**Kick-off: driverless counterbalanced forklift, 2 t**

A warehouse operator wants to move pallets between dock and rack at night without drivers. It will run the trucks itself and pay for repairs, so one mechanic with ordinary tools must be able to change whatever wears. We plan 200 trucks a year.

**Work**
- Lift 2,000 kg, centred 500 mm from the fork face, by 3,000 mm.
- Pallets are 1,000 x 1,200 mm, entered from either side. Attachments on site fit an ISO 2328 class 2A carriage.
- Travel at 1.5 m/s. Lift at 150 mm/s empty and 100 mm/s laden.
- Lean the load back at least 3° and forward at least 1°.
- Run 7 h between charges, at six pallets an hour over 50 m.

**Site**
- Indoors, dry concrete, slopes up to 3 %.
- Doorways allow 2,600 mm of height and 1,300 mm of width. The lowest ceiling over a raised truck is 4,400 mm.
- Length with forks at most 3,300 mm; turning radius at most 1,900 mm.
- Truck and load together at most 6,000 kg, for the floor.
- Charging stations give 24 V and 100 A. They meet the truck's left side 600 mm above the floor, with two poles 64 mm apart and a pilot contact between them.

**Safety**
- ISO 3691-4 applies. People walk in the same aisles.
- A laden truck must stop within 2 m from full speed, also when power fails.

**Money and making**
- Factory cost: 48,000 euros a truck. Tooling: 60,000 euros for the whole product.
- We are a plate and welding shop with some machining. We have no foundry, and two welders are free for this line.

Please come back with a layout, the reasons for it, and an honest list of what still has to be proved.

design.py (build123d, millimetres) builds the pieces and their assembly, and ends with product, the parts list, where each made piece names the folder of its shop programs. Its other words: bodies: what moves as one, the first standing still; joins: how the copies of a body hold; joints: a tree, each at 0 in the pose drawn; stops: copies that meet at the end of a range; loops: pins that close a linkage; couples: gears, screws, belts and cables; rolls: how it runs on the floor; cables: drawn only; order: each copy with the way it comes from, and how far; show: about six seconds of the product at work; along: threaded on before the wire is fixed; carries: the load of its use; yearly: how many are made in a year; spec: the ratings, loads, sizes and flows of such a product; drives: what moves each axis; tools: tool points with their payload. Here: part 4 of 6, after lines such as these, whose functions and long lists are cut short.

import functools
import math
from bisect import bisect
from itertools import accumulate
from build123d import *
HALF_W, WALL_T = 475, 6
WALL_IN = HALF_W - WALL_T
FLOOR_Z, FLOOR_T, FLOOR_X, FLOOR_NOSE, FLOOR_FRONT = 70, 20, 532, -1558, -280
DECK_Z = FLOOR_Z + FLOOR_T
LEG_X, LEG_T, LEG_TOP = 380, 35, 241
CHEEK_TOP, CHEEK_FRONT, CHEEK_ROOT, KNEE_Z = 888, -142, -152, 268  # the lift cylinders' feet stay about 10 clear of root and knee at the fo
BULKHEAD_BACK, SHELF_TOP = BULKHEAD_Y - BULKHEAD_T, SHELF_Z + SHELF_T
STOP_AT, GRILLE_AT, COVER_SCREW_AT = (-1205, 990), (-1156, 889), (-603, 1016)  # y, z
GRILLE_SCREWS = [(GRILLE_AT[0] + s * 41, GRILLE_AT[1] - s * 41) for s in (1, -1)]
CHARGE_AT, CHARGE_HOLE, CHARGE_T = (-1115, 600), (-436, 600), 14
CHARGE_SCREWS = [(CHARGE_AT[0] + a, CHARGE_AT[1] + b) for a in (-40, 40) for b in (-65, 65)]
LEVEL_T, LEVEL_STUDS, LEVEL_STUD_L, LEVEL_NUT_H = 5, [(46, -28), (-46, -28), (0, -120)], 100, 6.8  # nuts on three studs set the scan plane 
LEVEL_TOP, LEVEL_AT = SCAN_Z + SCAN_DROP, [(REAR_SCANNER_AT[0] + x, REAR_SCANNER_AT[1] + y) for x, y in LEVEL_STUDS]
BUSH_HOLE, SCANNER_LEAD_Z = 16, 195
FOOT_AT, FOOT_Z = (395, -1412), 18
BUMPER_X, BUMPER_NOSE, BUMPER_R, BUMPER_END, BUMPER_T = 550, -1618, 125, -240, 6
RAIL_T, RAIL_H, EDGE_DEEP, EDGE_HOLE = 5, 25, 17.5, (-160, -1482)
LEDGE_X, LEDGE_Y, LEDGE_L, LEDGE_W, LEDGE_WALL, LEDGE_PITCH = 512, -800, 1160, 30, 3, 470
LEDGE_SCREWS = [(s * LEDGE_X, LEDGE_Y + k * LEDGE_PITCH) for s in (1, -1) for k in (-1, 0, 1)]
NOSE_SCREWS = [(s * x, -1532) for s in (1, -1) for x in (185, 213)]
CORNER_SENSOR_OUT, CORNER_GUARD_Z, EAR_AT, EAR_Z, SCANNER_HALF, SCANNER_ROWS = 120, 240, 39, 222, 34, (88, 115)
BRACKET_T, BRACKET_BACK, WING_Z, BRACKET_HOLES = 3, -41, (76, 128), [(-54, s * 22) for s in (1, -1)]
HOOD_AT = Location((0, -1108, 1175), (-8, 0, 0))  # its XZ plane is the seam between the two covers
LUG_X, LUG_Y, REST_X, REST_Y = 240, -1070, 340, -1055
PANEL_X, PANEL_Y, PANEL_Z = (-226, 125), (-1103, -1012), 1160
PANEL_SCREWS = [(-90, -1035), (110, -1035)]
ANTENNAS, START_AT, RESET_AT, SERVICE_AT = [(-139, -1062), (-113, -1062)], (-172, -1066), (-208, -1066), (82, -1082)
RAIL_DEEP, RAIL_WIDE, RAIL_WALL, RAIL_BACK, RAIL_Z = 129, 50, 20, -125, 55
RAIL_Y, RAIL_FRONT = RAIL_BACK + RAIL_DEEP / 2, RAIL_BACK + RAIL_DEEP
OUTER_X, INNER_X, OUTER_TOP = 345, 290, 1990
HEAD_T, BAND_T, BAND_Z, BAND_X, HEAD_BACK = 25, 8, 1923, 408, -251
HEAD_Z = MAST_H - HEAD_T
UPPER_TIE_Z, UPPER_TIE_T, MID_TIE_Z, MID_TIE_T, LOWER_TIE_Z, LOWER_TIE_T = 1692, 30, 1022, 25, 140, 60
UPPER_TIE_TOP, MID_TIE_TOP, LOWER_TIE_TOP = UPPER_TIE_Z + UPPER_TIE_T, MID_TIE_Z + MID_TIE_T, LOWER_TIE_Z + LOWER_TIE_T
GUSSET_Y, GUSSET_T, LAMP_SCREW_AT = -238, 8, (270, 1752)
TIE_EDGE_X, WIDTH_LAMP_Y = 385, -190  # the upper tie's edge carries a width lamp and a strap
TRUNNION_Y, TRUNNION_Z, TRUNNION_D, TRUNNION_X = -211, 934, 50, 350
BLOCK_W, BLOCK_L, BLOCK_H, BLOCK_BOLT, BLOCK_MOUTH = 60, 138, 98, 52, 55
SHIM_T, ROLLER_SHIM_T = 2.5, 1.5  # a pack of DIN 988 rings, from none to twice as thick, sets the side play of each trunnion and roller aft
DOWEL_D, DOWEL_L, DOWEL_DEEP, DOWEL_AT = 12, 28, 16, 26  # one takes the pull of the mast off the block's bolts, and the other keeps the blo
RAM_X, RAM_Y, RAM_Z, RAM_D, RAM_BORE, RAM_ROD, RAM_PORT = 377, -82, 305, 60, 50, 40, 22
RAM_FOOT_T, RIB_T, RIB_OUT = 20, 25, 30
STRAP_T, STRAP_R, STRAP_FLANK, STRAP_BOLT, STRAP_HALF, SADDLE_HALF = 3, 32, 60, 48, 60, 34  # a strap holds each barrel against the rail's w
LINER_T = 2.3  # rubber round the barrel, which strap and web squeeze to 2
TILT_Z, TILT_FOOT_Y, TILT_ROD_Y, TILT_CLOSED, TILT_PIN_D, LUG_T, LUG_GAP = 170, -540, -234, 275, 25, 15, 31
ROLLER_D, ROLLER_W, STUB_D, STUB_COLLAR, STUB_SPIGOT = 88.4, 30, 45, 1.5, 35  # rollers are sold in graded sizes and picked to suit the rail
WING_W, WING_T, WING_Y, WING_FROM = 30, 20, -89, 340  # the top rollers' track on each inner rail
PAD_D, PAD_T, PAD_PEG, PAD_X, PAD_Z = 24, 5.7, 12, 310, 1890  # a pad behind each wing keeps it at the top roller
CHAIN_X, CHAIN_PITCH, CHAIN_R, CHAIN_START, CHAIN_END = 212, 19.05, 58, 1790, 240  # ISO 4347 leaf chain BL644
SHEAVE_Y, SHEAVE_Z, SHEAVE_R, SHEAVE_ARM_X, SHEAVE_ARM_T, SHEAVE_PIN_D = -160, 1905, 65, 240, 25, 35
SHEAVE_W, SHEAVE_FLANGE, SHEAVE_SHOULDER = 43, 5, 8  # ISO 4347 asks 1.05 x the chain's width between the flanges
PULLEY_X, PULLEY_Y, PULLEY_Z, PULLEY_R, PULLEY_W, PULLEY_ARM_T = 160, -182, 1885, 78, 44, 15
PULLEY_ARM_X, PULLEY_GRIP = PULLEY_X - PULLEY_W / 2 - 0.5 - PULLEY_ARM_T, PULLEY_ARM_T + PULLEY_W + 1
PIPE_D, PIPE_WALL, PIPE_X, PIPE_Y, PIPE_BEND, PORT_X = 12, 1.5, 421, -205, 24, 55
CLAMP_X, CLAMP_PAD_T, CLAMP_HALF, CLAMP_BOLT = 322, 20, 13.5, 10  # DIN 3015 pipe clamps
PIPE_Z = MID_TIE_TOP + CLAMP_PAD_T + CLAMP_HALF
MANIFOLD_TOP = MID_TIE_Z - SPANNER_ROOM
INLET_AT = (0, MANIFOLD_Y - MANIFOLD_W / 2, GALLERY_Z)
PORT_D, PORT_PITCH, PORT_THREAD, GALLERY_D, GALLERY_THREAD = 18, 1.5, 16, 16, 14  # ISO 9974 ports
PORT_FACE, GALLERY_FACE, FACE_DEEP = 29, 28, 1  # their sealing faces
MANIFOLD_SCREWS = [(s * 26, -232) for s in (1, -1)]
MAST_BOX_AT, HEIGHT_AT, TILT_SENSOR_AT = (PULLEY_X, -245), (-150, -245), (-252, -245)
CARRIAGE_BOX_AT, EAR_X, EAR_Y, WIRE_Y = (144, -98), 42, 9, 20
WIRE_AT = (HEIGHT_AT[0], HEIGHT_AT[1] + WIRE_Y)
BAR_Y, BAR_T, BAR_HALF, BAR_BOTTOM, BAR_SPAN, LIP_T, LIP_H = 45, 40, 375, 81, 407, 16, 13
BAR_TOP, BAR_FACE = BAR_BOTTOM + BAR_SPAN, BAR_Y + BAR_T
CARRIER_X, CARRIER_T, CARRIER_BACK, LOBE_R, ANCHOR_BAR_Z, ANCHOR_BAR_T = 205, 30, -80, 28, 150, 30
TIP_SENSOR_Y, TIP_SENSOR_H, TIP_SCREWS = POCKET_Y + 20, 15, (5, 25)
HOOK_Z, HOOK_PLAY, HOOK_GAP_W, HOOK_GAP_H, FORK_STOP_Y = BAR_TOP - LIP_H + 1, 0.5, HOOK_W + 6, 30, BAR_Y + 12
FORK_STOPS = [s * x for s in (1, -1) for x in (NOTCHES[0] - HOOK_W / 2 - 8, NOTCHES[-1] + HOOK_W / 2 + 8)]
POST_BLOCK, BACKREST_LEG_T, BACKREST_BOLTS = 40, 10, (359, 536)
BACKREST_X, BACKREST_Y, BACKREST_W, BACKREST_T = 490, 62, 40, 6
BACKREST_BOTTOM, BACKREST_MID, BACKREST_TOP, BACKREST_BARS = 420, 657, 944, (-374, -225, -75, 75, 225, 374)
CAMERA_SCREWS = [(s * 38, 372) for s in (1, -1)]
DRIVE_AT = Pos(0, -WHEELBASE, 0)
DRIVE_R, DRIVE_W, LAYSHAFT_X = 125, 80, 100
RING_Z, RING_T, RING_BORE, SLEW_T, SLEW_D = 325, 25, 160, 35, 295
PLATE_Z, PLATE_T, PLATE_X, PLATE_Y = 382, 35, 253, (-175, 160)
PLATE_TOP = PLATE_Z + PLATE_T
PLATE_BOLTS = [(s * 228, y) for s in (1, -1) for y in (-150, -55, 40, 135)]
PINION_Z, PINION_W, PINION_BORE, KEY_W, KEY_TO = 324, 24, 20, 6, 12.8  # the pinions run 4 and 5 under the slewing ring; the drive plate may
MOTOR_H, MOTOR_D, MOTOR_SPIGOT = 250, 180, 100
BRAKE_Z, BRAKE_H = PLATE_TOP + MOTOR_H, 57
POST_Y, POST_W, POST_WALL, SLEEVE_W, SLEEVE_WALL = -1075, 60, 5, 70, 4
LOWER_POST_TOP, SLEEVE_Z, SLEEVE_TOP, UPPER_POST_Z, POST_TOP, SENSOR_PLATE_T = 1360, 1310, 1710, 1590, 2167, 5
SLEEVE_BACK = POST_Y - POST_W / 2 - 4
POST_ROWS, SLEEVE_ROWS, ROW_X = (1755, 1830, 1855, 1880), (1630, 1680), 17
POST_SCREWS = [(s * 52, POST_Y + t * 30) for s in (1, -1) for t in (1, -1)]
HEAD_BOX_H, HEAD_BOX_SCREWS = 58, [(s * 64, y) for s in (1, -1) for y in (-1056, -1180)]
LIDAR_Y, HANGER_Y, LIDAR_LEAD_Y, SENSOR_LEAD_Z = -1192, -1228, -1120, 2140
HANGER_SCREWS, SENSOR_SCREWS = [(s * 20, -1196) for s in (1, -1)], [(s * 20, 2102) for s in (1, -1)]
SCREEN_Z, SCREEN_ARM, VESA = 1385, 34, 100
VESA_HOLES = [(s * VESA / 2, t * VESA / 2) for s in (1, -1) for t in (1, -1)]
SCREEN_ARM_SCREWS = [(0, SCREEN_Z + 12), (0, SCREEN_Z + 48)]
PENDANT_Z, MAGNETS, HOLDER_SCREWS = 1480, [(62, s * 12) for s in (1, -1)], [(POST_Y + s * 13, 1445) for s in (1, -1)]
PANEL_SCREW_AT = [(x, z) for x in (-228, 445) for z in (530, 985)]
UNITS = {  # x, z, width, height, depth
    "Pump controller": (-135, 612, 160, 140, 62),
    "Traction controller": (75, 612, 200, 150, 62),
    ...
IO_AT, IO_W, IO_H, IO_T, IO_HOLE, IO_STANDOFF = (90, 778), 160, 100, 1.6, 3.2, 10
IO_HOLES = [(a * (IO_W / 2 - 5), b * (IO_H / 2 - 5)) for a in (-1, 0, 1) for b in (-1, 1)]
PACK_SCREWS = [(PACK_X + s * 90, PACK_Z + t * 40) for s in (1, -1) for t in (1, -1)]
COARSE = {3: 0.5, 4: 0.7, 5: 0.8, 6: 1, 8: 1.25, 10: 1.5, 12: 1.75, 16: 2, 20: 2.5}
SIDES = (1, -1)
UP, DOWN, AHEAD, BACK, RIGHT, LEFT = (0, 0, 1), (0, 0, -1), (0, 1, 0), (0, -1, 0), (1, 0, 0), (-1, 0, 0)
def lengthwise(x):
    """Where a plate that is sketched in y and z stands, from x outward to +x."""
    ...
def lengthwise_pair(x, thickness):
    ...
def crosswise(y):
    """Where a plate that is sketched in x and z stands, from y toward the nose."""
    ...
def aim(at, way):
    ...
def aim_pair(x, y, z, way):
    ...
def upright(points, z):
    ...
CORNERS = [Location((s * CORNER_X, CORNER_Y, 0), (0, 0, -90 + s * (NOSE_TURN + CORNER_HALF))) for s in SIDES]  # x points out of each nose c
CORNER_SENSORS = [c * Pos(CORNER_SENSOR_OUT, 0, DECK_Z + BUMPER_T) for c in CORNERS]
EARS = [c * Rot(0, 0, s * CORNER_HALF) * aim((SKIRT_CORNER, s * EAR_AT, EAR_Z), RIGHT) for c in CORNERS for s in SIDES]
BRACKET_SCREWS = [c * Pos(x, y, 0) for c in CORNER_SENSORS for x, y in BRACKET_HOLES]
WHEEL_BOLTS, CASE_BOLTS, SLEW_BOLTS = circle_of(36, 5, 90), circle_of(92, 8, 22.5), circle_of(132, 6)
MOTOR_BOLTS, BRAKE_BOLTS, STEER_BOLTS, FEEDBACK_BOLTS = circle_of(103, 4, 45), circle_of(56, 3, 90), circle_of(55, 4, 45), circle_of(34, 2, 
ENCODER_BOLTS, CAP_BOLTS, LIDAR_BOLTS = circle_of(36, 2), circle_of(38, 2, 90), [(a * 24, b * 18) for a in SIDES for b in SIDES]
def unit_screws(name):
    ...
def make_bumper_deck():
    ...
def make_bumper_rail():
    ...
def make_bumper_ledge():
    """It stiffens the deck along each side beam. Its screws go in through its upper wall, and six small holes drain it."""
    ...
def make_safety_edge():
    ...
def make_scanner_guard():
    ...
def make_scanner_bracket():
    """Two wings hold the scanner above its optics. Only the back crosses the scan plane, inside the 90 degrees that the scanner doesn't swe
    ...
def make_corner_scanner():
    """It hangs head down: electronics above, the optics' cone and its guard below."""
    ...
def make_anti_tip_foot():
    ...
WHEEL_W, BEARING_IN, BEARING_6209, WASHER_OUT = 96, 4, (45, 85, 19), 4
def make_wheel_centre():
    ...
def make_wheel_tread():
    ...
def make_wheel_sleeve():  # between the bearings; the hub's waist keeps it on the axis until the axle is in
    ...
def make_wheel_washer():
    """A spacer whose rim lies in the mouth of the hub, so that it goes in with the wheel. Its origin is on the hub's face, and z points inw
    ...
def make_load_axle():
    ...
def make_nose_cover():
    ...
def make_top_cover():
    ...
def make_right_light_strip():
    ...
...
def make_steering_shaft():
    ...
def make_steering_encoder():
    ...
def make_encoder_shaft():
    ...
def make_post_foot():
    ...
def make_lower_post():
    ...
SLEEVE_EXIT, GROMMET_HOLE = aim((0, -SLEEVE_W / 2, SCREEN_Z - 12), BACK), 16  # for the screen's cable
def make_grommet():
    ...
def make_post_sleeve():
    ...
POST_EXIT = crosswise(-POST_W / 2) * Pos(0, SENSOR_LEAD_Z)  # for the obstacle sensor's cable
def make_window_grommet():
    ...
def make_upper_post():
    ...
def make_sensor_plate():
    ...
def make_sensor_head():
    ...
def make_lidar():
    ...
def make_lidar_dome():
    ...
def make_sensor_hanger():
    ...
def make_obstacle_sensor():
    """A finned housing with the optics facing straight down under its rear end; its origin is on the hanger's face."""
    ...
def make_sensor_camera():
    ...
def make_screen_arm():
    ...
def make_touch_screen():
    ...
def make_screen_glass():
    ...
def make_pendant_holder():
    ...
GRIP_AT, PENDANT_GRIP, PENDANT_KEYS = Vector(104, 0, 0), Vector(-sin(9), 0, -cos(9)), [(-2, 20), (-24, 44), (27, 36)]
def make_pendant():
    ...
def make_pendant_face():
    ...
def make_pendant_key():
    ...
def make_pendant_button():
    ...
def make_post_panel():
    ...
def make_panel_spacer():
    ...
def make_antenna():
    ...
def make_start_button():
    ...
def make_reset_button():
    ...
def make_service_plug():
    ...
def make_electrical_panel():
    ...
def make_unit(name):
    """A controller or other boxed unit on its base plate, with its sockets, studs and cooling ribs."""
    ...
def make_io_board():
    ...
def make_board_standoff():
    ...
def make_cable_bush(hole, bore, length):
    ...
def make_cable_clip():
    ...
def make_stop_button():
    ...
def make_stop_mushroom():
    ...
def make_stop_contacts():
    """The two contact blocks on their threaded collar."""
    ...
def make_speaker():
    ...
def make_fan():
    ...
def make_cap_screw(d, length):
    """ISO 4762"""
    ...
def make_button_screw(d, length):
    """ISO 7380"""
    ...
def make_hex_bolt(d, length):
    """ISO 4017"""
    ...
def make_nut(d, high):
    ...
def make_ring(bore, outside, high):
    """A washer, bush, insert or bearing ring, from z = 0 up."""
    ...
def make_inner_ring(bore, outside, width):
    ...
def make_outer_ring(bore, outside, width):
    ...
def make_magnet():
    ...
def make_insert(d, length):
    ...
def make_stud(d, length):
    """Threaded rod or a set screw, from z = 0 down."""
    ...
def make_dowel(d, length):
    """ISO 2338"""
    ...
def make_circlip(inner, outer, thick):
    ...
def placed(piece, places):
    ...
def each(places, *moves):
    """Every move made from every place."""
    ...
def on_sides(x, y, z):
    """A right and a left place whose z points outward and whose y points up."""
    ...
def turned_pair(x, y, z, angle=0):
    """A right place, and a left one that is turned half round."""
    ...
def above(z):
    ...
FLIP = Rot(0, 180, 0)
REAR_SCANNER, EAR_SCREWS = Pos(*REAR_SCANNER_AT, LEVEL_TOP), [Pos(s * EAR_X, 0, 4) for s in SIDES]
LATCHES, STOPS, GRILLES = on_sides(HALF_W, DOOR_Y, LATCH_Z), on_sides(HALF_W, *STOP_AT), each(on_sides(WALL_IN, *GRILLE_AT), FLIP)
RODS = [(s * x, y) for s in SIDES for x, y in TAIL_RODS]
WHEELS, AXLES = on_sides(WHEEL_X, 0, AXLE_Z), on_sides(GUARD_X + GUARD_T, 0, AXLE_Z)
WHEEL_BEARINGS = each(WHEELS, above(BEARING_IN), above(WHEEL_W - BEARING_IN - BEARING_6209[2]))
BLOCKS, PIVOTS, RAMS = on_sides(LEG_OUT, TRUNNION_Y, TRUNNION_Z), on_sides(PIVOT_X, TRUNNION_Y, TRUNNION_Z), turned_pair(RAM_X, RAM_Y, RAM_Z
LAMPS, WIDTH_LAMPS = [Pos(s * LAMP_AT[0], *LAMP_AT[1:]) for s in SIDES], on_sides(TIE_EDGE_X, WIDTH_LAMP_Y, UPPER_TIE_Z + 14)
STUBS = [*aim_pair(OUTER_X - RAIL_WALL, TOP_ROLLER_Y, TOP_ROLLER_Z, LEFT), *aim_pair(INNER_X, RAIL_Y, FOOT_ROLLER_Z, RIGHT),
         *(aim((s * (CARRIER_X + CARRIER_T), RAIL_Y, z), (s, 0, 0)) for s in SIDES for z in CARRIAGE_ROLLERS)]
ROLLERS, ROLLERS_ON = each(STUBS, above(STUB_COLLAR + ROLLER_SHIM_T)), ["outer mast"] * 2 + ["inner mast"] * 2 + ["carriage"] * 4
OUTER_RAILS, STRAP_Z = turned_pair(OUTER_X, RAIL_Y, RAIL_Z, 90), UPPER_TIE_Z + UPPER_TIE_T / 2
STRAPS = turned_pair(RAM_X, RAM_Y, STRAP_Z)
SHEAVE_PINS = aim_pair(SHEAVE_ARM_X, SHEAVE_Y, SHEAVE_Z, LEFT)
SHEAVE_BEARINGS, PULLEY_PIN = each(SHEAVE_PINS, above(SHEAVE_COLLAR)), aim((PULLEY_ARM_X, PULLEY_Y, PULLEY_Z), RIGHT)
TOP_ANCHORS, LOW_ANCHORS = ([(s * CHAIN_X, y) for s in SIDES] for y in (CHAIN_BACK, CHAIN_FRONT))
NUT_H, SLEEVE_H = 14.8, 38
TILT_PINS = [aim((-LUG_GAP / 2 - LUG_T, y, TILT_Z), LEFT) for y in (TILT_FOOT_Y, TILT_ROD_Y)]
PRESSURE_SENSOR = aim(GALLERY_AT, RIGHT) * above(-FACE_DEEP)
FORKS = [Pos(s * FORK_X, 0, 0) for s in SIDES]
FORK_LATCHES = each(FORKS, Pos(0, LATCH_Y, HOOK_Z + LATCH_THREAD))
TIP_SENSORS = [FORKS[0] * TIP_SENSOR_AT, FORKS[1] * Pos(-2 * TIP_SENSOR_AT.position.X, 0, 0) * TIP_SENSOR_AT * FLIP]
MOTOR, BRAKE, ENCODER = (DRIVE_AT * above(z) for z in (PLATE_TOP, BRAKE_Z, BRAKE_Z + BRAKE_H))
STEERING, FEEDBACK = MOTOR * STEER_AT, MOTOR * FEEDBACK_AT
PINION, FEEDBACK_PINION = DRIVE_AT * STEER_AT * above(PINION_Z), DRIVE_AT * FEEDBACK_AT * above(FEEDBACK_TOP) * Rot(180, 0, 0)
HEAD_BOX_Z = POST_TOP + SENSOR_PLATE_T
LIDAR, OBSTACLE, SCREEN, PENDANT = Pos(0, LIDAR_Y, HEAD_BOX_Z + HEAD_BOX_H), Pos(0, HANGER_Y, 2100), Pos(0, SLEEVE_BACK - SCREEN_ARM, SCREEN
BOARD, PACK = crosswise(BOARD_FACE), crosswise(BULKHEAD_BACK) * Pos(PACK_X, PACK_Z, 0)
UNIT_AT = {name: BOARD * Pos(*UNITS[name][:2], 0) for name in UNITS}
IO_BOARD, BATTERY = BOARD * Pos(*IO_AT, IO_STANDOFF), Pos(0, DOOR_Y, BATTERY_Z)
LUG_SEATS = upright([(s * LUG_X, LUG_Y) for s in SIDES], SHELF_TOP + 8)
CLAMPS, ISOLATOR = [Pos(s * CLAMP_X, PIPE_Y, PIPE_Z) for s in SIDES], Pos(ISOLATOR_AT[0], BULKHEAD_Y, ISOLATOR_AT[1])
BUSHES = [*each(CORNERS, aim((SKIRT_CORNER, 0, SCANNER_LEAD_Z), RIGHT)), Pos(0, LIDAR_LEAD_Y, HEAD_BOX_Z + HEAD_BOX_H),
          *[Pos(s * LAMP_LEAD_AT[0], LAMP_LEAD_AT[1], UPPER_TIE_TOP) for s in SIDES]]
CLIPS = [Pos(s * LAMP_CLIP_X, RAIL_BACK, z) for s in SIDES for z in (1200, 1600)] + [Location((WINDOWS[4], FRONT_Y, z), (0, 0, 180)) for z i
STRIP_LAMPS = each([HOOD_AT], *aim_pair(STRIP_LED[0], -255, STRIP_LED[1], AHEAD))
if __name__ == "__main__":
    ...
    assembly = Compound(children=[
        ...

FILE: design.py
        *placed(make_button_screw(6, 20), [aim((-HALF_W - CHARGE_T, y, z), LEFT) for y, z in CHARGE_SCREWS]),  # Charger screw
        # bumper and corner scanners
        above(DECK_Z) * make_bumper_deck(),  # Bumper deck-1
        above(DECK_Z + BUMPER_T - RAIL_H) * make_bumper_rail(),  # Bumper rail-1
        above(DECK_Z + BUMPER_T - RAIL_H) * make_safety_edge(),  # Safety edge-1
        *placed(make_bumper_ledge(), each(turned_pair(LEDGE_X, LEDGE_Y, DECK_Z + BUMPER_T + LEDGE_W / 2), Rot(90, 0, 0))),  # Bumper ledge
        *placed(make_button_screw(8, 20), upright(LEDGE_SCREWS, DECK_Z + BUMPER_T + LEDGE_WALL) + upright(NOSE_SCREWS, DECK_Z + BUMPER_T)),  # Bumper screw
        *placed(make_scanner_bracket(), CORNER_SENSORS),  # Scanner bracket
        *placed(make_button_screw(5, 8), each(BRACKET_SCREWS, above(BRACKET_T))),  # Bracket screw
        *placed(make_corner_scanner(), CORNER_SENSORS),  # Corner scanner
        *placed(make_button_screw(5, 10), [c * aim((0, s * (SCANNER_HALF + BRACKET_T), z), (0, s, 0)) for s in SIDES for c in CORNER_SENSORS for z in SCANNER_ROWS]),  # Scanner screw
        *placed(make_scanner_guard(), each(CORNERS, above(CORNER_GUARD_Z))),  # Scanner guard
        *placed(make_button_screw(6, 12), each(EARS, above(4))),  # Guard screw
        *placed(make_stud(8, LEVEL_STUD_L), upright(LEVEL_AT, FLOOR_Z + LEVEL_STUD_L)),  # Levelling stud
        *placed(make_nut(8, LEVEL_NUT_H), [Pos(x, y, z) for z in (DECK_Z, LEVEL_TOP - LEVEL_T - LEVEL_NUT_H, LEVEL_TOP) for x, y in LEVEL_AT]),  # Levelling nut
        REAR_SCANNER * above(-LEVEL_T) * make_levelling_plate(),  # Levelling plate-1
        REAR_SCANNER * make_rear_scanner(),  # Rear scanner-1
        *placed(make_cap_screw(5, 12), each([REAR_SCANNER], *EAR_SCREWS)),  # Rear scanner screw
        *placed(make_anti_tip_foot(), [Pos(s * FOOT_AT[0], FOOT_AT[1], FOOT_Z) for s in SIDES]),  # Anti-tip foot
        *placed(make_nut(20, 18), [Pos(s * FOOT_AT[0], FOOT_AT[1], FLOOR_Z - 18) for s in SIDES]),  # Foot nut
        # load wheels
        *placed(make_wheel_centre(), WHEELS),  # Wheel centre
        *placed(make_wheel_tread(), each(WHEELS, above(0), above(WHEEL_W - 45))),  # Wheel tread
        *placed(make_inner_ring(*BEARING_6209), WHEEL_BEARINGS),  # Wheel bearing inner ring
        *placed(make_outer_ring(*BEARING_6209), WHEEL_BEARINGS),  # Wheel bearing outer ring
        *placed(make_wheel_sleeve(), each(WHEELS, above(BEARING_IN + BEARING_6209[2]))),  # Wheel sleeve
        *placed(make_wheel_washer(), each(WHEELS, above(0), above(WHEEL_W) * FLIP)),  # Wheel washer
        *placed(make_load_axle(), AXLES),  # Load axle
        *placed(make_button_screw(10, 20), each(AXLES, *upright(CAP_BOLTS, 10))),  # Axle screw
        # drive and steering
        DRIVE_AT * make_gear_case(),  # Gear case-1
        DRIVE_AT * make_wheel_shaft(),  # Wheel shaft-1
        DRIVE_AT * make_layshaft(),  # Layshaft-1
        DRIVE_AT * make_input_pinion(),  # Input pinion-1
        DRIVE_AT * above(302) * make_gearbox_bearing(35, 72, 17),  # Input bearing-1
        *placed(make_gearbox_bearing(30, 62, 16), each([DRIVE_AT * Pos(LAYSHAFT)], above(206), above(300))),  # Layshaft bearing
        *placed(make_gearbox_bearing(40, 80, 20), [DRIVE_AT * aim((x, 0, DRIVE_R), RIGHT) for x in (52, 121)]),  # Taper roller bearing
        DRIVE_AT * aim((44, 0, DRIVE_R), RIGHT) * make_ring(50, 72, 7),  # Lip seal-1
        DRIVE_AT * make_drive_wheel(),  # Drive wheel-1
        DRIVE_AT * make_drive_tyre(),  # Drive tyre-1
        *placed(make_hex_bolt(12, 30), [DRIVE_AT * aim((11, y, DRIVE_R + z), LEFT) for y, z in WHEEL_BOLTS]),  # Wheel bolt
        DRIVE_AT * above(RING_Z) * make_ring_gear(),  # Ring gear-1
        DRIVE_AT * above(RING_Z + RING_T) * make_slewing_inner_ring(),  # Slewing inner ring-1
        DRIVE_AT * above(RING_Z + RING_T) * make_slewing_outer_ring(),  # Slewing outer ring-1
        *placed(make_cap_screw(10, 65), each([DRIVE_AT], *upright(CASE_BOLTS, RING_Z + RING_T + SLEW_T - 11))),  # Case bolt
        DRIVE_AT * above(PLATE_Z) * make_drive_plate(),  # Drive plate-1
        *placed(make_cap_screw(12, 50), each([MOTOR], *upright(SLEW_BOLTS, 0))),  # Slewing bolt
        *placed(make_cap_screw(12, 55), each([MOTOR], *upright(PLATE_BOLTS, 0))),  # Plate bolt
        MOTOR * make_traction_stator(),  # Traction stator-1
        MOTOR * make_traction_rotor(),  # Traction rotor-1
        *placed(make_cap_screw(10, 30), each([MOTOR], *upright(MOTOR_BOLTS, 14))),  # Motor bolt
        BRAKE * make_brake_body(),  # Brake body-1
        BRAKE * make_brake_disc(),  # Brake disc-1
        *placed(make_cap_screw(6, 70), each([ENCODER], *upright(BRAKE_BOLTS, 0))),  # Brake bolt
        ENCODER * make_motor_encoder(),  # Motor encoder-1
        *placed(make_cap_screw(4, 10), each([ENCODER], *upright(ENCODER_BOLTS, 3))),  # Encoder screw
        STEERING * make_steering_motor(),  # Steering motor-1
        STEERING * make_steering_shaft(),  # Steering shaft-1
        *placed(make_cap_screw(8, 25), each([STEERING], *upright(STEER_BOLTS, 12))),  # Steering bolt
        PINION * make_steering_pinion(),  # Steering pinion-1
        PINION * above(-2) * make_ring(8.4, 24, 2),  # Pinion washer-1
        PINION * above(-2) * FLIP * make_cap_screw(8, 16),  # Pinion screw-1
        FEEDBACK * make_steering_encoder(),  # Steering encoder-1
        FEEDBACK * make_encoder_shaft(),  # Encoder shaft-1
        *placed(make_cap_screw(6, 16), each([FEEDBACK], *upright(FEEDBACK_BOLTS, 5))),  # Feedback screw
        FEEDBACK_PINION * make_feedback_pinion(),  # Feedback pinion-1
        FEEDBACK_PINION * aim((16, 0, -7), RIGHT) * make_stud(5, 12),  # Hub screw-1
        # outer mast
        OUTER_RAILS[0] * make_right_outer_rail(),  # Right outer rail-1
        OUTER_RAILS[1] * make_left_outer_rail(),  # Left outer rail-1
        *placed(make_wing_pad(), aim_pair(PAD_X, RAIL_BACK + RAIL_WALL, PAD_Z, AHEAD)),  # Wing pad
        above(UPPER_TIE_Z) * make_upper_tie(),  # Upper tie-1
        *placed(make_strap_pad(), turned_pair(OUTER_X, RAM_Y + STRAP_BOLT, STRAP_Z)),  # Strap pad
        above(MID_TIE_Z) * make_middle_tie(),  # Middle tie-1
        above(LOWER_TIE_Z) * make_lower_tie(),  # Lower tie-1
        *placed(make_mast_lug(), each(lengthwise_pair(LUG_GAP / 2, LUG_T), Pos(TILT_ROD_Y, TILT_Z))),  # Mast lug
        *placed(make_trunnion_bracket(), lengthwise_pair(TRUNNION_X - 30, 30)),  # Trunnion bracket
        *placed(make_trunnion(), on_sides(TRUNNION_X, TRUNNION_Y, TRUNNION_Z)),  # Trunnion
        *placed(make_cylinder_foot(), [Pos(RAM_X, RAM_Y, RAM_Z - RAM_FOOT_T), Pos(-RAM_X, RAM_Y, RAM_Z) * FLIP]),  # Cylinder foot
        *placed(make_foot_rib(), each(turned_pair(OUTER_X, RAM_Y, RAM_Z - RAM_FOOT_T), crosswise(RIB_T / 2))),  # Foot rib
        *placed(make_clamp_pad(), each(CLAMPS, above(MID_TIE_TOP - PIPE_Z))),  # Clamp pad
        Location() * make_right_gusset(),  # Right gusset-1
        Location() * make_left_gusset(),  # Left gusset-1
        *placed(make_trunnion_block(), BLOCKS),  # Trunnion block
        *placed(make_pivot_inner_ring(), PIVOTS),  # Pivot inner ring
        *placed(make_pivot_outer_ring(), PIVOTS),  # Pivot outer ring
        *placed(make_ring(TRUNNION_D + 0.1, 62, SHIM_T), on_sides(TRUNNION_X + TRUNNION_COLLAR, TRUNNION_Y, TRUNNION_Z)),  # Trunnion shim
        *placed(make_dowel(DOWEL_D, DOWEL_L), upright([(s * (LEG_X + LEG_T / 2), TRUNNION_Y + t * DOWEL_AT) for s in SIDES for t in SIDES], CHEEK_TOP - DOWEL_DEEP)),  # Block dowel
        *placed(make_hex_bolt(16, 120), upright([(s * (LEG_X + LEG_T / 2), TRUNNION_Y + t * BLOCK_BOLT) for s in SIDES for t in SIDES], CHEEK_TOP + BLOCK_H)),  # Block bolt
        Location() * make_right_lamp_box(),  # Right lamp box-1
        Location() * make_left_lamp_box(),  # Left lamp box-1
        *placed(make_button_screw(8, 10), aim_pair(LAMP_SCREW_AT[0], GUSSET_Y - 2, LAMP_SCREW_AT[1], BACK)),  # Box screw
        *placed(make_mast_lamp(), LAMPS),  # Mast lamp
        *placed(make_nut(16, 8), each(LAMPS, above(-10))),  # Lamp nut
        *placed(make_width_lamp(), WIDTH_LAMPS),  # Width lamp
        *placed(make_cap_screw(5, 35), each(WIDTH_LAMPS, Pos(12, -4, 25), Pos(-12, -4, 25))),  # Lamp screw
        Pos(*MAST_BOX_AT, MID_TIE_TOP) * make_mast_box(),  # Mast box-1
        Pos(*HEIGHT_AT, MID_TIE_TOP) * make_height_encoder(),  # Height encoder-1
        Pos(*TILT_SENSOR_AT, MID_TIE_TOP) * make_tilt_sensor(),  # Tilt sensor-1
        *placed(make_cap_screw(5, 12), each(upright([(x, y + EAR_Y) for x, y in (MAST_BOX_AT, HEIGHT_AT, TILT_SENSOR_AT)], MID_TIE_TOP), *EAR_SCREWS)),  # Mast unit screw
        *placed(make_cable_clip(), CLIPS),  # Cable clip
        # hydraulics
        *placed(make_lift_barrel(), RAMS),  # Lift barrel
        *placed(make_lift_rod(), RAMS),  # Lift rod
        *placed(make_ring(RAM_D, RAM_D + 2 * LINER_T, UPPER_TIE_T), each(STRAPS, above(-UPPER_TIE_T / 2))),  # Strap liner
        *placed(make_barrel_strap(), STRAPS),  # Barrel strap
        *placed(make_hex_bolt(8, 20), each(STRAPS, *(aim((TIE_EDGE_X + STRAP_T - RAM_X, s * STRAP_BOLT, 0), RIGHT) for s in SIDES))),  # Strap bolt
        *placed(make_spherical_washer(), each(RAMS, above(ROD_SHOULDER))),  # Spherical washer
        *placed(make_washer_seat(), each(RAMS, above(ROD_SHOULDER))),  # Washer seat
        *placed(make_ring(13, 37, 3), each(RAMS, above(ROD_TOP))),  # Rod washer
        *placed(make_hex_bolt(12, 25), each(RAMS, above(ROD_TOP + 3))),  # Rod bolt
        *placed(make_burst_valve(), each(RAMS, Pos(RAM_D / 2 - 2, 0, RAM_PORT))),  # Burst valve
        Location() * make_manifold(),  # Manifold-1
        *placed(make_manifold_spacer(), upright(MANIFOLD_SCREWS, MANIFOLD_TOP)),  # Manifold spacer
        *placed(make_cap_screw(8, 70), upright(MANIFOLD_SCREWS, MID_TIE_TOP)),  # Manifold screw
        *placed(make_pipe_union(), each([*upright([(s * PORT_X, PIPE_Y) for s in SIDES], MANIFOLD_TOP), aim(INLET_AT, BACK)], above(-FACE_DEEP))),  # Pipe union
        PRESSURE_SENSOR * make_pressure_sensor(),  # Pressure sensor-1
        Location() * make_right_lift_pipe(),  # Right lift pipe-1
        Location() * make_left_lift_pipe(),  # Left lift pipe-1
        *placed(make_pipe_clamp(), each(CLAMPS, FLIP, above(0))),  # Pipe clamp
        *placed(make_cap_screw(6, 35), each(CLAMPS, *(Pos(0, s * CLAMP_BOLT, CLAMP_HALF) for s in SIDES))),  # Clamp screw
        Location((0, TILT_FOOT_Y, TILT_Z), (0, 0, 90)) * make_tilt_barrel(),  # Tilt barrel-1
        Location((0, TILT_ROD_Y - TILT_CLOSED, TILT_Z), (0, 0, 90)) * make_tilt_rod(),  # Tilt rod-1
        *placed(make_tilt_pin(), TILT_PINS),  # Tilt pin
        *placed(make_circlip(23.9, 29.5, 1.2), each(TILT_PINS, above(-TILT_GRIP - 1.2))),  # Tilt circlip
        PACK * make_power_pack(),  # Power pack-1
        *placed(make_cap_screw(10, 25), each([crosswise(BULKHEAD_BACK)], *upright(PACK_SCREWS, 8))),  # Pack screw
        # inner mast
        *placed(make_inner_rail(), turned_pair(INNER_X, RAIL_Y, RAIL_Z, 90)),  # Inner rail
        *placed(make_rail_wing(), turned_pair(INNER_X, WING_Y, 0)),  # Rail wing
        crosswise(RAIL_BACK) * make_inner_tie(),  # Inner tie-1
        above(HEAD_Z) * make_head_plate(),  # Head plate-1
        above(BAND_Z) * make_head_band(),  # Head band-1
        Pos(*WIRE_AT, HEAD_Z) * make_wire_eye(),  # Wire eye-1
        *placed(make_sheave_arm(), lengthwise_pair(SHEAVE_ARM_X, SHEAVE_ARM_T)),  # Sheave arm
        lengthwise(PULLEY_ARM_X) * make_pulley_arm(),  # Pulley arm-1
        *placed(make_chain_keeper(), upright([(s * CHAIN_X, SHEAVE_Y) for s in SIDES], HEAD_Z)),  # Chain keeper
        *placed(make_roller_stub(), STUBS),  # Roller stub
        *placed(make_ring(STUB_D + 0.1, 55, ROLLER_SHIM_T), each(STUBS, above(STUB_COLLAR))),  # Roller shim
        *placed(make_roller_inner_ring(), ROLLERS),  # Roller inner ring
        *placed(make_roller_outer_ring(), ROLLERS),  # Roller outer ring
        *placed(make_thrust_plug(), each(ROLLERS, above(RING_W))),  # Thrust plug
        *placed(make_sheave_pin(), SHEAVE_PINS),  # Sheave pin
        *placed(make_sheave(), each(SHEAVE_BEARINGS, above(-SHEAVE_SHOULDER))),  # Sheave
        *placed(make_inner_ring(*BEARING_3207), SHEAVE_BEARINGS),  # Sheave bearing inner ring
        *placed(make_outer_ring(*BEARING_3207), SHEAVE_BEARINGS),  # Sheave bearing outer ring
        *placed(make_circlip(65, 75, 2.5), each(SHEAVE_BEARINGS, above(BEARING_3207[2]))),  # Bore circlip
        *placed(make_circlip(33, 40.5, 1.5), each(SHEAVE_BEARINGS, above(BEARING_3207[2]))),  # Sheave circlip
        PULLEY_PIN * make_pulley_pin(),  # Pulley pin-1
        aim((PULLEY_X - PULLEY_W / 2, PULLEY_Y, PULLEY_Z), RIGHT) * make_cable_pulley(),  # Cable pulley-1
        PULLEY_PIN * above(PULLEY_GRIP) * make_circlip(23.9, 29.5, 1.2),  # Pulley circlip-1
        # chains
        *placed(make_chain_end(), upright(TOP_ANCHORS, CHAIN_START) + upright(LOW_ANCHORS, CHAIN_END)),  # Chain end
        *placed(make_mast_anchor(), upright(TOP_ANCHORS, CHAIN_START)),  # Mast anchor
        *placed(make_carriage_anchor(), upright(LOW_ANCHORS, CHAIN_END)),  # Carriage anchor
        *placed(make_anchor_sleeve(), upright(TOP_ANCHORS, UPPER_TIE_Z - SLEEVE_H)),  # Anchor sleeve
        *placed(make_nut(16, NUT_H), upright(TOP_ANCHORS, UPPER_TIE_TOP) + upright(TOP_ANCHORS, UPPER_TIE_Z - SLEEVE_H - NUT_H)),  # Mast anchor nut
        *placed(make_nut(16, NUT_H), upright(LOW_ANCHORS, ANCHOR_BAR_Z + ANCHOR_BAR_T) + upright(LOW_ANCHORS, ANCHOR_BAR_Z - NUT_H)),  # Carriage anchor nut
        # carriage
        Location() * make_upper_bar(),  # Upper bar-1
        Location() * make_lower_bar(),  # Lower bar-1
        *placed(make_roller_plate(), lengthwise_pair(CARRIER_X, CARRIER_T)),  # Roller plate
        above(ANCHOR_BAR_Z) * make_anchor_bar(),  # Anchor bar-1
        *placed(make_backrest_block(), turned_pair(BAR_HALF + POST_BLOCK / 2, BAR_Y + BAR_T / 2, 0)),  # Backrest block
        crosswise(BACKREST_Y + BACKREST_W) * make_backrest_frame(),  # Backrest frame-1
        Pos(0, BACKREST_Y, BACKREST_MID) * make_backrest_rail(),  # Backrest rail-1
        *placed(make_backrest_bar(), [Pos(x, BACKREST_Y, BACKREST_MID + BACKREST_T) for x in BACKREST_BARS]),  # Backrest bar
        *placed(make_backrest_leg(), lengthwise_pair(BAR_HALF + POST_BLOCK, BACKREST_LEG_T)),  # Backrest leg
        *placed(make_hex_bolt(12, 30), [aim((s * (BAR_HALF + POST_BLOCK + BACKREST_LEG_T), BAR_Y + BAR_T / 2, z), (s, 0, 0)) for s in SIDES for z in BACKREST_BOLTS]),  # Backrest bolt
        Location() * make_pallet_camera(),  # Pallet camera-1
        *placed(make_cap_screw(5, 12), [aim((x, BAR_Y - 5, z), BACK) for x, z in CAMERA_SCREWS]),  # Camera screw
        Pos(*CARRIAGE_BOX_AT, ANCHOR_BAR_Z + ANCHOR_BAR_T) * make_carriage_box(),  # Carriage box-1
        *placed(make_cap_screw(5, 12), each([Pos(*CARRIAGE_BOX_AT, ANCHOR_BAR_Z + ANCHOR_BAR_T)], *EAR_SCREWS)),  # Carriage box screw

        *placed(make_cap_screw(10, 16), upright([(x, FORK_STOP_Y) for x in FORK_STOPS], BAR_TOP - LIP_H)),  # Fork stop
        # forks
        FORKS[0] * make_right_fork(),  # Right fork-1
        FORKS[1] * make_left_fork(),  # Left fork-1
        *placed(make_upper_hook(), FORKS),  # Upper hook
        *placed(make_lower_hook(), FORKS),  # Lower hook
        *placed(make_fork_latch(), FORK_LATCHES),  # Fork latch
        *placed(make_latch_pin(), FORK_LATCHES),  # Latch pin
        *placed(make_tip_sensor(), TIP_SENSORS),  # Tip sensor
        *placed(make_cap_screw(3, 16), each(TIP_SENSORS, *(aim((-TIP_SENSOR_GRIP, y, 0), LEFT) for y in TIP_SCREWS))),  # Tip screw
        # sensor post
        above(SHELF_TOP) * make_post_foot(),  # Post foot-1
        *placed(make_cap_screw(8, 20), upright(POST_SCREWS, SHELF_TOP + 8)),  # Post screw
        Pos(0, POST_Y) * make_lower_post(),  # Lower post-1
        Pos(0, POST_Y + 1) * make_post_sleeve(),  # Post sleeve-1
        Pos(0, POST_Y + 1) * SLEEVE_EXIT * make_grommet(),  # Grommet-1
        *placed(make_cable_bush(BUSH_HOLE, 7, 12), BUSHES),  # Cable bush
        Pos(0, POST_Y) * make_upper_post(),  # Upper post-1
        Pos(0, POST_Y) * POST_EXIT * make_window_grommet(),  # Window grommet-1
        *placed(make_button_screw(5, 10), [aim((s * ROW_X, SLEEVE_BACK, z), BACK) for s in SIDES for z in SLEEVE_ROWS]),  # Sleeve screw
        above(POST_TOP) * make_sensor_plate(),  # Sensor plate-1
        above(HEAD_BOX_Z) * make_sensor_head(),  # Sensor head-1
        *placed(make_insert(4, 8), each(upright(HEAD_BOX_SCREWS, HEAD_BOX_Z), FLIP)),  # Head insert
        *placed(make_button_screw(4, 12), each(upright(HEAD_BOX_SCREWS, POST_TOP), FLIP)),  # Head screw
        LIDAR * make_lidar(),  # Lidar-1
        LIDAR * make_lidar_dome(),  # Lidar dome-1
        *placed(make_cap_screw(3, 10), each([LIDAR], *(at * FLIP for at in upright(LIDAR_BOLTS, -4)))),  # Lidar screw
        Location() * make_sensor_hanger(),  # Sensor hanger-1
        *placed(make_button_screw(5, 8), each(upright(HANGER_SCREWS, POST_TOP - 3), FLIP)),  # Hanger screw
        OBSTACLE * make_obstacle_sensor(),  # Obstacle sensor-1
        OBSTACLE * make_sensor_camera(),  # Sensor camera-1
        *placed(make_button_screw(5, 12), [aim((x, HANGER_Y + 3, z), AHEAD) for x, z in SENSOR_SCREWS]),  # Sensor screw
        Pos(0, SLEEVE_BACK, SCREEN_Z) * make_screen_arm(),  # Screen arm-1
        *placed(make_button_screw(4, 8), [aim((x, SLEEVE_BACK - 3, z), BACK) for x, z in SCREEN_ARM_SCREWS]),  # Arm screw
        SCREEN * make_touch_screen(),  # Touch screen-1
        SCREEN * make_screen_glass(),  # Screen glass-1
        *placed(make_button_screw(4, 10), [SCREEN * aim((x, 3, z), AHEAD) for x, z in VESA_HOLES]),  # Screen screw
        Pos(0, POST_Y) * make_pendant_holder(),  # Pendant holder-1
        *placed(make_button_screw(4, 8), [aim((SLEEVE_W / 2 + 3, y, z), RIGHT) for y, z in HOLDER_SCREWS]),  # Holder screw
        PENDANT * make_pendant(),  # Pendant-1
        PENDANT * make_pendant_face(),  # Pendant face-1
        PENDANT * make_pendant_button(),  # Pendant button-1
        *placed(make_pendant_key(), [PENDANT * aim((124, y, z), RIGHT) for y, z in PENDANT_KEYS]),  # Pendant key
        *placed(make_magnet(), each([PENDANT], *upright(MAGNETS, 0))),  # Pendant magnet
        above(PANEL_Z) * make_post_panel(),  # Post panel-1
        *placed(make_panel_spacer(), upright(PANEL_SCREWS, SHELF_TOP)),  # Panel spacer
        *placed(make_cap_screw(6, 65), upright(PANEL_SCREWS, PANEL_Z + 3)),  # Spacer screw
        *placed(make_antenna(), upright(ANTENNAS, PANEL_Z + 3)),  # Antenna
        *placed(make_nut(8, 4), upright(ANTENNAS, PANEL_Z - 4)),  # Antenna nut
        Pos(*START_AT, PANEL_Z + 3) * make_start_button(),  # Start button-1
        Pos(*RESET_AT, PANEL_Z + 3) * make_reset_button(),  # Reset button-1
        Pos(*SERVICE_AT, PANEL_Z + 3) * make_service_plug(),  # Service plug-1
        *placed(make_nut(16, 8), upright([START_AT, RESET_AT, SERVICE_AT], PANEL_Z - 8)),  # Panel nut
        # electrics
        crosswise(BULKHEAD_BACK) * make_electrical_panel(),  # Electrical panel-1
        *placed(make_cap_screw(6, 16), each([BOARD], *upright(PANEL_SCREW_AT, 0))),  # Panel screw
        UNIT_AT["Pump controller"] * make_unit("Pump controller"),  # Pump controller-1
        UNIT_AT["Traction controller"] * make_unit("Traction controller"),  # Traction controller-1
        UNIT_AT["Steering controller"] * make_unit("Steering controller"),  # Steering controller-1
        UNIT_AT["Main contactor"] * make_unit("Main contactor"),  # Main contactor-1
        UNIT_AT["Main fuse"] * make_unit("Main fuse"),  # Main fuse-1
        UNIT_AT["Steering fuse"] * make_unit("Steering fuse"),  # Steering fuse-1
        UNIT_AT["Control fuse"] * make_unit("Control fuse"),  # Control fuse-1
        UNIT_AT["Safety controller"] * make_unit("Safety controller"),  # Safety controller-1
        UNIT_AT["Converter"] * make_unit("Converter"),  # Converter-1
        UNIT_AT["Computer"] * make_unit("Computer"),  # Computer-1
        UNIT_AT["Network switch"] * make_unit("Network switch"),  # Network switch-1
        UNIT_AT["Radio"] * make_unit("Radio"),  # Radio-1
        *placed(make_cap_screw(4, 8), each([BOARD], *upright([at for name in UNITS for at in unit_screws(name)], 4))),  # Unit screw
        *placed(make_board_standoff(), each([IO_BOARD], *upright(IO_HOLES, -IO_STANDOFF))),  # Board standoff
        IO_BOARD * make_io_board(),  # IO board-1
        *placed(make_cap_screw(3, 6), each([IO_BOARD], *upright(IO_HOLES, IO_T))),  # Board screw
        *placed(make_stop_button(), STOPS),  # Stop button
        *placed(make_stop_mushroom(), STOPS),  # Stop mushroom
        *placed(make_stop_contacts(), STOPS),  # Stop contacts
        GRILLES[0] * make_speaker(),  # Speaker-1
        GRILLES[1] * make_fan(),  # Fan-1
        *placed(make_button_screw(4, 10), [aim((s * (WALL_IN - 4), y, z), (-s, 0, 0)) for s in SIDES for y, z in GRILLE_SCREWS]),  # Grille screw
        # covers
        HOOD_AT * make_nose_cover(),  # Nose cover-1
        HOOD_AT * make_top_cover(),  # Top cover-1
        HOOD_AT * make_right_light_strip(),  # Right light strip-1
        HOOD_AT * make_left_light_strip(),  # Left light strip-1
        *placed(make_strip_lamp(), STRIP_LAMPS),  # Strip lamp
        Location() * make_right_nose_lug(),  # Right nose lug-1
        Location() * make_left_nose_lug(),  # Left nose lug-1
        Location() * make_nose_hook(),  # Nose hook-1
        *placed(make_ring(6.4, 18, 1.6), LUG_SEATS),  # Lug washer
        *placed(make_cap_screw(6, 20), each(LUG_SEATS, above(1.6))),  # Lug screw
        Location() * make_right_top_lug(),  # Right top lug-1
        Location() * make_left_top_lug(),  # Left top lug-1
        Location() * make_right_cover_rest(),  # Right cover rest-1
        Location() * make_left_cover_rest(),  # Left cover rest-1
        *placed(make_magnet(), upright([(s * REST_X, REST_Y) for s in SIDES], SHELF_TOP)),  # Cover magnet
        *placed(make_insert(6, 12), on_sides(WALL_IN, *COVER_SCREW_AT)),  # Lug insert
        *placed(make_button_screw(6, 16), on_sides(HALF_W, *COVER_SCREW_AT)),  # Cover screw
    ])


# ================================================================ parts list
S235, S355, C45, ACETAL, NYLON = "mild steel S235", "structural steel S355", "steel C45", "acetal (POM)", "PA12"
STEEL, FORK_STEEL, GEAR_STEEL, RACE, SPRING, ALLOY = C45, "alloy steel 42CrMo4", "case-hardening steel 16MnCr5", "bearing steel 100Cr6", "spring steel", "aluminium 6061-T6"
MAST_STEEL, BRONZE = "case-hardening steel 16MnCr5", "phosphor bronze"
GREY, BLACK, TURQUOISE, RED = "#68696b paint", "#2b2c2e paint", "#19d6d6 plastic", "#d8261c plastic"
ZINC, BLACKENED, BRIGHT, BLACK_PLASTIC, RUBBER = "zinc steel", "blackened steel", "steel", "black plastic", "black rubber"

# bought units that are drawn as several pieces
PADDLE = "flush paddle latch 84 x 116, clip-in, with sprung bolt"
CHARGING = "charging collector 24 V 100 A, two poles and a pilot contact"
LOAD_WHEEL = "polyurethane load wheel 230 x 96, twin tread, 2800 kg"
DRIVE_WHEEL = "polyurethane drive wheel 250 x 80, five bolts, 2000 kg"
GEARBOX = "helical-bevel wheel gearbox 28.4:1, 500 N m, oil filled"
SLEWING = "sealed four-point slewing bearing 160 x 295 x 37"
TRACTION = "AC traction motor 24 V 2.5 kW, 3300 rpm"
SPRING_BRAKE = "spring-applied brake 16 N m, 24 V 30 W, with varistor"  # 454 N m at the wheel: under the gearbox's rating, and enough to hold the laden truck on 6 %
SERVO = "servo motor 24 V 500 W with planetary gearbox 50:1, 60 N m"
FEEDBACK_ENCODER = "absolute multiturn safety encoder with two outputs, 24 V 1 W"
LIFT_CYLINDER = "single-acting hydraulic cylinder 50/40 x 1500, 160 bar"
TILT_CYLINDER = "double-acting hydraulic cylinder 63/36 x 90, 160 bar"
POWER_PACK = ("hydraulic power pack 24 V 4.5 kW, 18 l/min at 132 bar, with 150 bar relief, pressure-compensated proportional seat valve for lowering at 0 to 24 l/min, "
              "tilt and load-holding valves and 10 l tank")
ROLLER = "sealed radial mast roller bearing 45 x 88.4 x 30"
PIVOT = "maintenance-free spherical plain bearing GE 50, 50 x 75 x 35"
PLUNGER = "sprung index plunger M16 x 1.5, pin 10, travel 8"
NAVIGATION = "3D navigation lidar 360 degrees, 24 V 7 W"
OBSTACLE_SENSOR = "3D obstacle sensor with camera, 24 V 10 W"
TOUCH_SCREEN = "touch screen 10 inch, 24 V 12 W, VESA 100"
HAND_PENDANT = "hand pendant with emergency stop, enabling switch, magnetic base and 3 m coiled lead, 24 V"
EMERGENCY_STOP = "emergency stop button 22 mm, turn to release"


def made(folder, material, finish, **more):
    return {"folder": folder, "material": material, "finish": finish, **more}


def bought(name, material, finish, grams, threads=None, **more):
    return {"bought": name, "material": material, "finish": finish, "grams": grams, **({"threads": threads} if threads else {}), **more}


def thread(d, start, end, pitch=None, male=False):
    return {"male": male, "d": d, "pitch": pitch or COARSE[d], "from": start, "to": end}


def tapped(d, points, z, depth):
    return [thread(d, (x, y, z), (x, y, z + depth)) for x, y in points]


PARTS = {  # count, and what it is
    # chassis weldment
    "Floor plate": (1, made("floor_plate", S355, GREY, threads=tapped(20, RODS, 0, FLOOR_T) + tapped(8, LEVEL_AT, 0, FLOOR_T))),
    "Leg plate": (2, made("leg_plate", S355, GREY)),
    "Bulkhead": (1, made("bulkhead", S355, GREY)),
    "Post shelf": (1, made("post_shelf", S355, GREY)),
    "Drive cheek": (2, made("drive_cheek", S355, GREY)),
    "Cross plate": (1, made("cross_plate", S355, GREY)),
    "Front wall": (1, made("front_wall", S235, GREY)),
    "Right wall": (1, made("right_wall", S235, GREY)),
    "Left wall": (1, made("left_wall", S235, GREY)),
    "Skirt": (1, made("skirt", S235, GREY)),
    "Side beam": (2, made("side_beam", S355, GREY)),
    "Sill": (2, made("sill", S235, GREY)),
    "Wheel hood": (2, made("wheel_hood", S235, GREY)),
    "Guard plate": (2, made("guard_plate", S355, GREY)),
    "Lifting eye": (2, made("lifting_eye", S355, GREY)),
    "Eye backing": (2, made("eye_backing", S355, GREY)),
    "Floor lug": (2, made("floor_lug", S355, GREY)),
    "Door stop": (4, made("door_stop", S235, GREY)),
    "Edge trim": (1, bought("clip-on edge trim for 20 mm plate, 810 long", "PVC", RUBBER, 190)),
    "Hose grommet": (5, bought("split grommet 18 x 32, for 6 mm wall", "rubber NBR", RUBBER, 8)),
    # doors
    "Door": (2, made("door", S235, GREY)),
    "Door hook": (2, made("door_hook", S235, GREY)),
    "Door latch": (2, bought(PADDLE, "zinc", GREY, 280)),
    "Latch bolt": (2, bought(PADDLE, STEEL, ZINC, 60)),
    # ballast and battery
    "Tail slab": (8, made("tail_slab", S235, GREY)),
    "Slab rod": (4, {"bought": "ROD M20x440"}),
    "Slab nut": (4, {"bought": "ISO4032 M20"}),
    "Bed slab": (1, made("bed_slab", S235, GREY)),
    "Bed bolt": (4, {"bought": "ISO4017 M20x170"}),
    "Wall slab": (1, made("wall_slab", S235, GREY)),
    "Wall bolt": (4, {"bought": "ISO4017 M16x30", "finish": BLACKENED}),
    "Battery": (1, bought("lithium iron phosphate battery 24 V 200 Ah, 400 A and 650 A peak, with protection board, thermistors, CAN, keyed main relay, 425 A fuse and a charging port fused at 125 A",
                          STEEL, BLACK, 68000)),
    "Battery screw": (4, {"bought": "ISO4762 M10x20"}),
    "Battery isolator": (1, bought("battery isolator switch 24 V 600 A, lockable", "PA6-GF30", RED, 600)),
    "Isolator screw": (2, {"bought": "ISO4762 M6x16"}),
    "Charging plate": (1, bought(CHARGING, "PA6", BLACK_PLASTIC, 260)),
    "Bulkhead bush": (1, bought("cable bush 35 x 40 x 22", "rubber EPDM", RUBBER, 9)),
    "Charging contact": (2, bought(CHARGING, "copper", "copper", 160)),
    "Pilot contact": (1, bought(CHARGING, "copper", "copper", 30)),
    "Charger screw": (4, {"bought": "ISO7380 M6x20"}),
    # bumper and corner scanners
    "Bumper deck": (1, made("bumper_deck", S235, GREY)),
    "Bumper rail": (1, made("bumper_rail", S235, GREY)),
    "Bumper ledge": (2, made("bumper_ledge", S235, GREY)),
    "Safety edge": (1, bought("self-adhesive safety edge 25 x 17.5 with 8k2 end resistor", "rubber EPDM", "#4a4b4d plastic", 1300)),
    "Bumper screw": (10, {"bought": "ISO7380 M8x20", "finish": BLACKENED}),
    "Scanner bracket": (2, made("scanner_bracket", S235, GREY)),
    "Bracket screw": (4, {"bought": "ISO7380 M5x8"}),
    "Corner scanner": (2, bought("safety laser scanner 270 degrees, 24 V 4 W", ALLOY, "#3a3b3d plastic", 650, [thread(5, (0, s * SCANNER_HALF, z), (0, s * (SCANNER_HALF - 10), z)) for s in SIDES for z in SCANNER_ROWS])),
    "Scanner screw": (8, {"bought": "ISO7380 M5x10"}),
    "Scanner guard": (2, made("scanner_guard", S235, GREY)),
    "Guard screw": (4, {"bought": "ISO7380 M6x12"}),
    "Levelling stud": (3, {"bought": "ROD M8x100"}),
    "Levelling nut": (9, {"bought": "ISO4032 M8"}),
    "Levelling plate": (1, made("levelling_plate", S235, GREY)),
    "Rear scanner": (1, bought("flange-mounted safety laser scanner, 24 V 4 W", ALLOY, BLACK_PLASTIC, 600)),
    "Rear scanner screw": (2, {"bought": "ISO4762 M5x12"}),
    "Anti-tip foot": (2, bought("levelling foot M20 x 58, 40 across", STEEL, BLACKENED, 280, [thread(20, (0, 0, 72), (0, 0, 14), male=True)])),
    "Foot nut": (2, {"bought": "ISO4032 M20", "finish": BLACKENED}),
    # load wheels
    "Wheel centre": (2, bought(LOAD_WHEEL, "cast iron", GREY, 14500)),
    "Wheel tread": (4, bought(LOAD_WHEEL, "TPU", "#e0b13a plastic", 650)),
    "Wheel bearing inner ring": (4, bought("ball bearing 6209-2RS, 45 x 85 x 19", RACE, BRIGHT, 170)),
    "Wheel bearing outer ring": (4, bought("ball bearing 6209-2RS, 45 x 85 x 19", RACE, BRIGHT, 250)),
    "Wheel sleeve": (2, made("wheel_sleeve", S355, BLACKENED)),
    "Wheel washer": (4, made("wheel_washer", S355, BLACKENED)),
    "Load axle": (2, made("load_axle", C45, GREY)),
    "Axle screw": (4, {"bought": "ISO7380 M10x20", "finish": BLACKENED}),
    # drive and steering
    "Gear case": (1, bought(GEARBOX, "cast iron", BLACK, 25000, tapped(10, CASE_BOLTS, RING_Z, -21))),
    "Wheel shaft": (1, bought(GEARBOX, GEAR_STEEL, BRIGHT, 3800, [thread(12, (25, y, DRIVE_R + z), (42, y, DRIVE_R + z)) for y, z in WHEEL_BOLTS])),
    "Layshaft": (1, bought(GEARBOX, GEAR_STEEL, BRIGHT, 5000)),
    "Input pinion": (1, bought(GEARBOX, GEAR_STEEL, BRIGHT, 620)),
    "Input bearing": (1, bought(GEARBOX, RACE, BRIGHT, 290)),
    "Layshaft bearing": (2, bought(GEARBOX, RACE, BRIGHT, 230)),
    "Taper roller bearing": (2, bought(GEARBOX, RACE, BRIGHT, 420)),
    "Lip seal": (1, bought(GEARBOX, "rubber NBR", RUBBER, 25)),
    "Drive wheel": (1, bought(DRIVE_WHEEL, "cast iron", BLACK, 6500)),
    "Drive tyre": (1, bought(DRIVE_WHEEL, "TPU", "#e0b13a plastic", 1700)),
    "Wheel bolt": (5, {"bought": "ISO4017 M12x30"}),
    "Ring gear": (1, made("ring_gear", C45, BLACKENED)),
    "Slewing inner ring": (1, bought(SLEWING, RACE, BRIGHT, 5200)),
    "Slewing outer ring": (1, bought(SLEWING, RACE, BRIGHT, 7300, tapped(12, SLEW_BOLTS, SLEW_T + 2, -SLEW_T))),
    "Case bolt": (8, {"bought": "ISO4762 M10x65"}),
    "Drive plate": (1, made("drive_plate", S355, GREY)),
    "Slewing bolt": (6, {"bought": "ISO4762 M12x50"}),
    "Plate bolt": (8, {"bought": "ISO4762 M12x55"}),
    "Traction stator": (1, bought(TRACTION, ALLOY, "aluminium", 19000, tapped(6, BRAKE_BOLTS, MOTOR_H, -18))),
    "Traction rotor": (1, bought(TRACTION, STEEL, BRIGHT, 9500)),
    "Motor bolt": (4, {"bought": "ISO4762 M10x30"}),
    "Brake body": (1, bought(SPRING_BRAKE, STEEL, BLACKENED, 3200, tapped(4, ENCODER_BOLTS, BRAKE_H, -12))),
    "Brake disc": (1, bought(SPRING_BRAKE, STEEL, BRIGHT, 300)),
    "Brake bolt": (3, {"bought": "ISO4762 M6x70"}),
    "Motor encoder": (1, bought("incremental safety encoder with two outputs, 12 mm hollow shaft, 1024 pulses", ALLOY, BLACK_PLASTIC, 220)),
    "Encoder screw": (2, {"bought": "ISO4762 M4x10"}),
    "Steering motor": (1, bought(SERVO, ALLOY, BLACK, 5600)),
    "Steering shaft": (1, bought(SERVO, GEAR_STEEL, BRIGHT, 900, tapped(8, [(0, 0)], PINION_Z - PLATE_TOP + 0.5, 20))),
    "Steering bolt": (4, {"bought": "ISO4762 M8x25"}),
    "Steering pinion": (1, made("steering_pinion", GEAR_STEEL, BLACKENED)),
    "Pinion washer": (1, bought("large washer ISO 7093 M8", STEEL, ZINC, 6)),
    "Pinion screw": (1, {"bought": "ISO4762 M8x16"}),
    "Steering encoder": (1, bought(FEEDBACK_ENCODER, ALLOY, BLACK_PLASTIC, 330)),
    "Encoder shaft": (1, bought(FEEDBACK_ENCODER, STEEL, BRIGHT, 100)),
    "Feedback screw": (2, {"bought": "ISO4762 M6x16"}),
    "Feedback pinion": (1, made("feedback_pinion", C45, BLACKENED)),
    "Hub screw": (1, {"bought": "ISO4026 M5x12"}),
    # outer mast
    "Right outer rail": (1, made("right_outer_rail", MAST_STEEL, BLACK)),
    "Left outer rail": (1, made("left_outer_rail", MAST_STEEL, BLACK)),
    "Wing pad": (2, made("wing_pad", BRONZE, "bronze")),
    "Upper tie": (1, made("upper_tie", S355, BLACK)),
    "Strap pad": (2, made("strap_pad", S355, BLACK)),
    "Middle tie": (1, made("middle_tie", S355, BLACK)),
    "Lower tie": (1, made("lower_tie", S355, BLACK)),
    "Mast lug": (2, made("mast_lug", S355, BLACK)),
    "Trunnion bracket": (2, made("trunnion_bracket", S355, BLACK)),
    "Trunnion": (2, made("trunnion", S355, BLACK)),
    "Cylinder foot": (2, made("cylinder_foot", S355, BLACK)),
    "Foot rib": (2, made("foot_rib", S355, BLACK)),
    "Clamp pad": (2, made("clamp_pad", S235, BLACK)),
    "Right gusset": (1, made("right_gusset", S235, BLACK)),
    "Left gusset": (1, made("left_gusset", S235, BLACK)),
    "Trunnion block": (2, made("trunnion_block", S355, GREY)),
    "Pivot inner ring": (2, bought(PIVOT, RACE, BRIGHT, 280)),
    "Pivot outer ring": (2, bought(PIVOT, RACE, BRIGHT, 260)),
    "Trunnion shim": (2, bought("pack of shim rings DIN 988, 50 x 62", SPRING, BRIGHT, 21)),
    "Block dowel": (4, {"bought": "ISO2338 12x28"}),
    "Block bolt": (4, {"bought": "ISO4017 M16x120", "finish": BLACKENED}),
    "Right lamp box": (1, made("right_lamp_box", S235, BLACK)),
    "Left lamp box": (1, made("left_lamp_box", S235, BLACK)),
    "Box screw": (2, {"bought": "ISO7380 M8x10"}),
    "Mast lamp": (2, bought("dome signal lamp, LED, 24 V 2 W", "PC", "#8fe01c plastic", 60, [thread(16, (0, 0, 0), (0, 0, -16), 1.5, True)])),
    "Lamp nut": (2, {"bought": "ISO4035 M16x1.5"}),
    "Width lamp": (2, bought("LED line lamp 24 V 5 W", ALLOY, BLACK, 120)),
    "Lamp screw": (4, {"bought": "ISO4762 M5x35"}),
    "Mast box": (1, bought("sealed junction box with terminals and cable glands", ALLOY, BLACK, 250)),
    "Height encoder": (1, bought("draw-wire encoder 3 m, CANopen Safety, 24 V 1 W", ALLOY, BLACK, 700)),
    "Tilt sensor": (1, bought("inclinometer, CANopen, 24 V 1 W", ALLOY, BLACK, 110)),
    "Mast unit screw": (6, {"bought": "ISO4762 M5x12"}),
    "Cable clip": (6, bought("self-adhesive cable clip 18 x 12", "PA6", BLACK_PLASTIC, 1)),
    # hydraulics
    "Lift barrel": (2, bought(LIFT_CYLINDER, STEEL, BLACK, 12500, [thread(18, (RAM_D / 2 - 2, 0, RAM_PORT), (RAM_D / 2 - 16, 0, RAM_PORT), 1.5)])),
    "Lift rod": (2, bought(LIFT_CYLINDER, STEEL, "chrome", 16500, tapped(12, [(0, 0)], ROD_TOP, -28))),
    "Strap liner": (2, bought("rubber insert for a 60 mm pipe clamp, 30 wide", "rubber NBR", RUBBER, 17)),
    "Barrel strap": (2, made("barrel_strap", S235, BLACK)),
    "Strap bolt": (4, {"bought": "ISO4017 M8x20", "finish": BLACKENED}),
    "Spherical washer": (2, bought("spherical washer DIN 6319 C 21, hardened", STEEL, BLACKENED, 23)),
    "Washer seat": (2, bought("conical seat DIN 6319 D 23.2, hardened", STEEL, BLACKENED, 32)),
    "Rod washer": (2, bought("large washer ISO 7093 M12", STEEL, BLACKENED, 22)),
    "Rod bolt": (2, {"bought": "ISO4017 M12x25", "finish": BLACKENED}),
    "Burst valve": (2, bought("adjustable elbow M18 x 1.5 with hose-burst valve, for 12 mm pipe", STEEL, BLACKENED, 190, [thread(18, (0, 0, 0), (-12, 0, 0), 1.5, True)])),
    "Manifold": (1, made("manifold", S355, BLACKENED)),
    "Manifold spacer": (2, made("manifold_spacer", S235, BLACKENED)),
    "Manifold screw": (2, {"bought": "ISO4762 M8x70"}),
    "Pipe union": (3, bought("cutting-ring union M18 x 1.5, 12L", STEEL, ZINC, 65, [thread(18, (0, 0, 0), (0, 0, -12), 1.5, True)])),
    "Pressure sensor": (1, bought("pressure transmitter 250 bar, 0 to 10 V, 24 V 0.3 W, M16 x 1.5 with seal", "stainless steel 304", BRIGHT, 95, [thread(GALLERY_D, (0, 0, 0), (0, 0, -12), 1.5, True)])),
    "Right lift pipe": (1, made("right_lift_pipe", S235, BLACK)),
    "Left lift pipe": (1, made("left_lift_pipe", S235, BLACK)),
    "Pipe clamp": (4, bought("half of a pipe clamp DIN 3015, 12 mm", "PP", BLACK_PLASTIC, 8)),
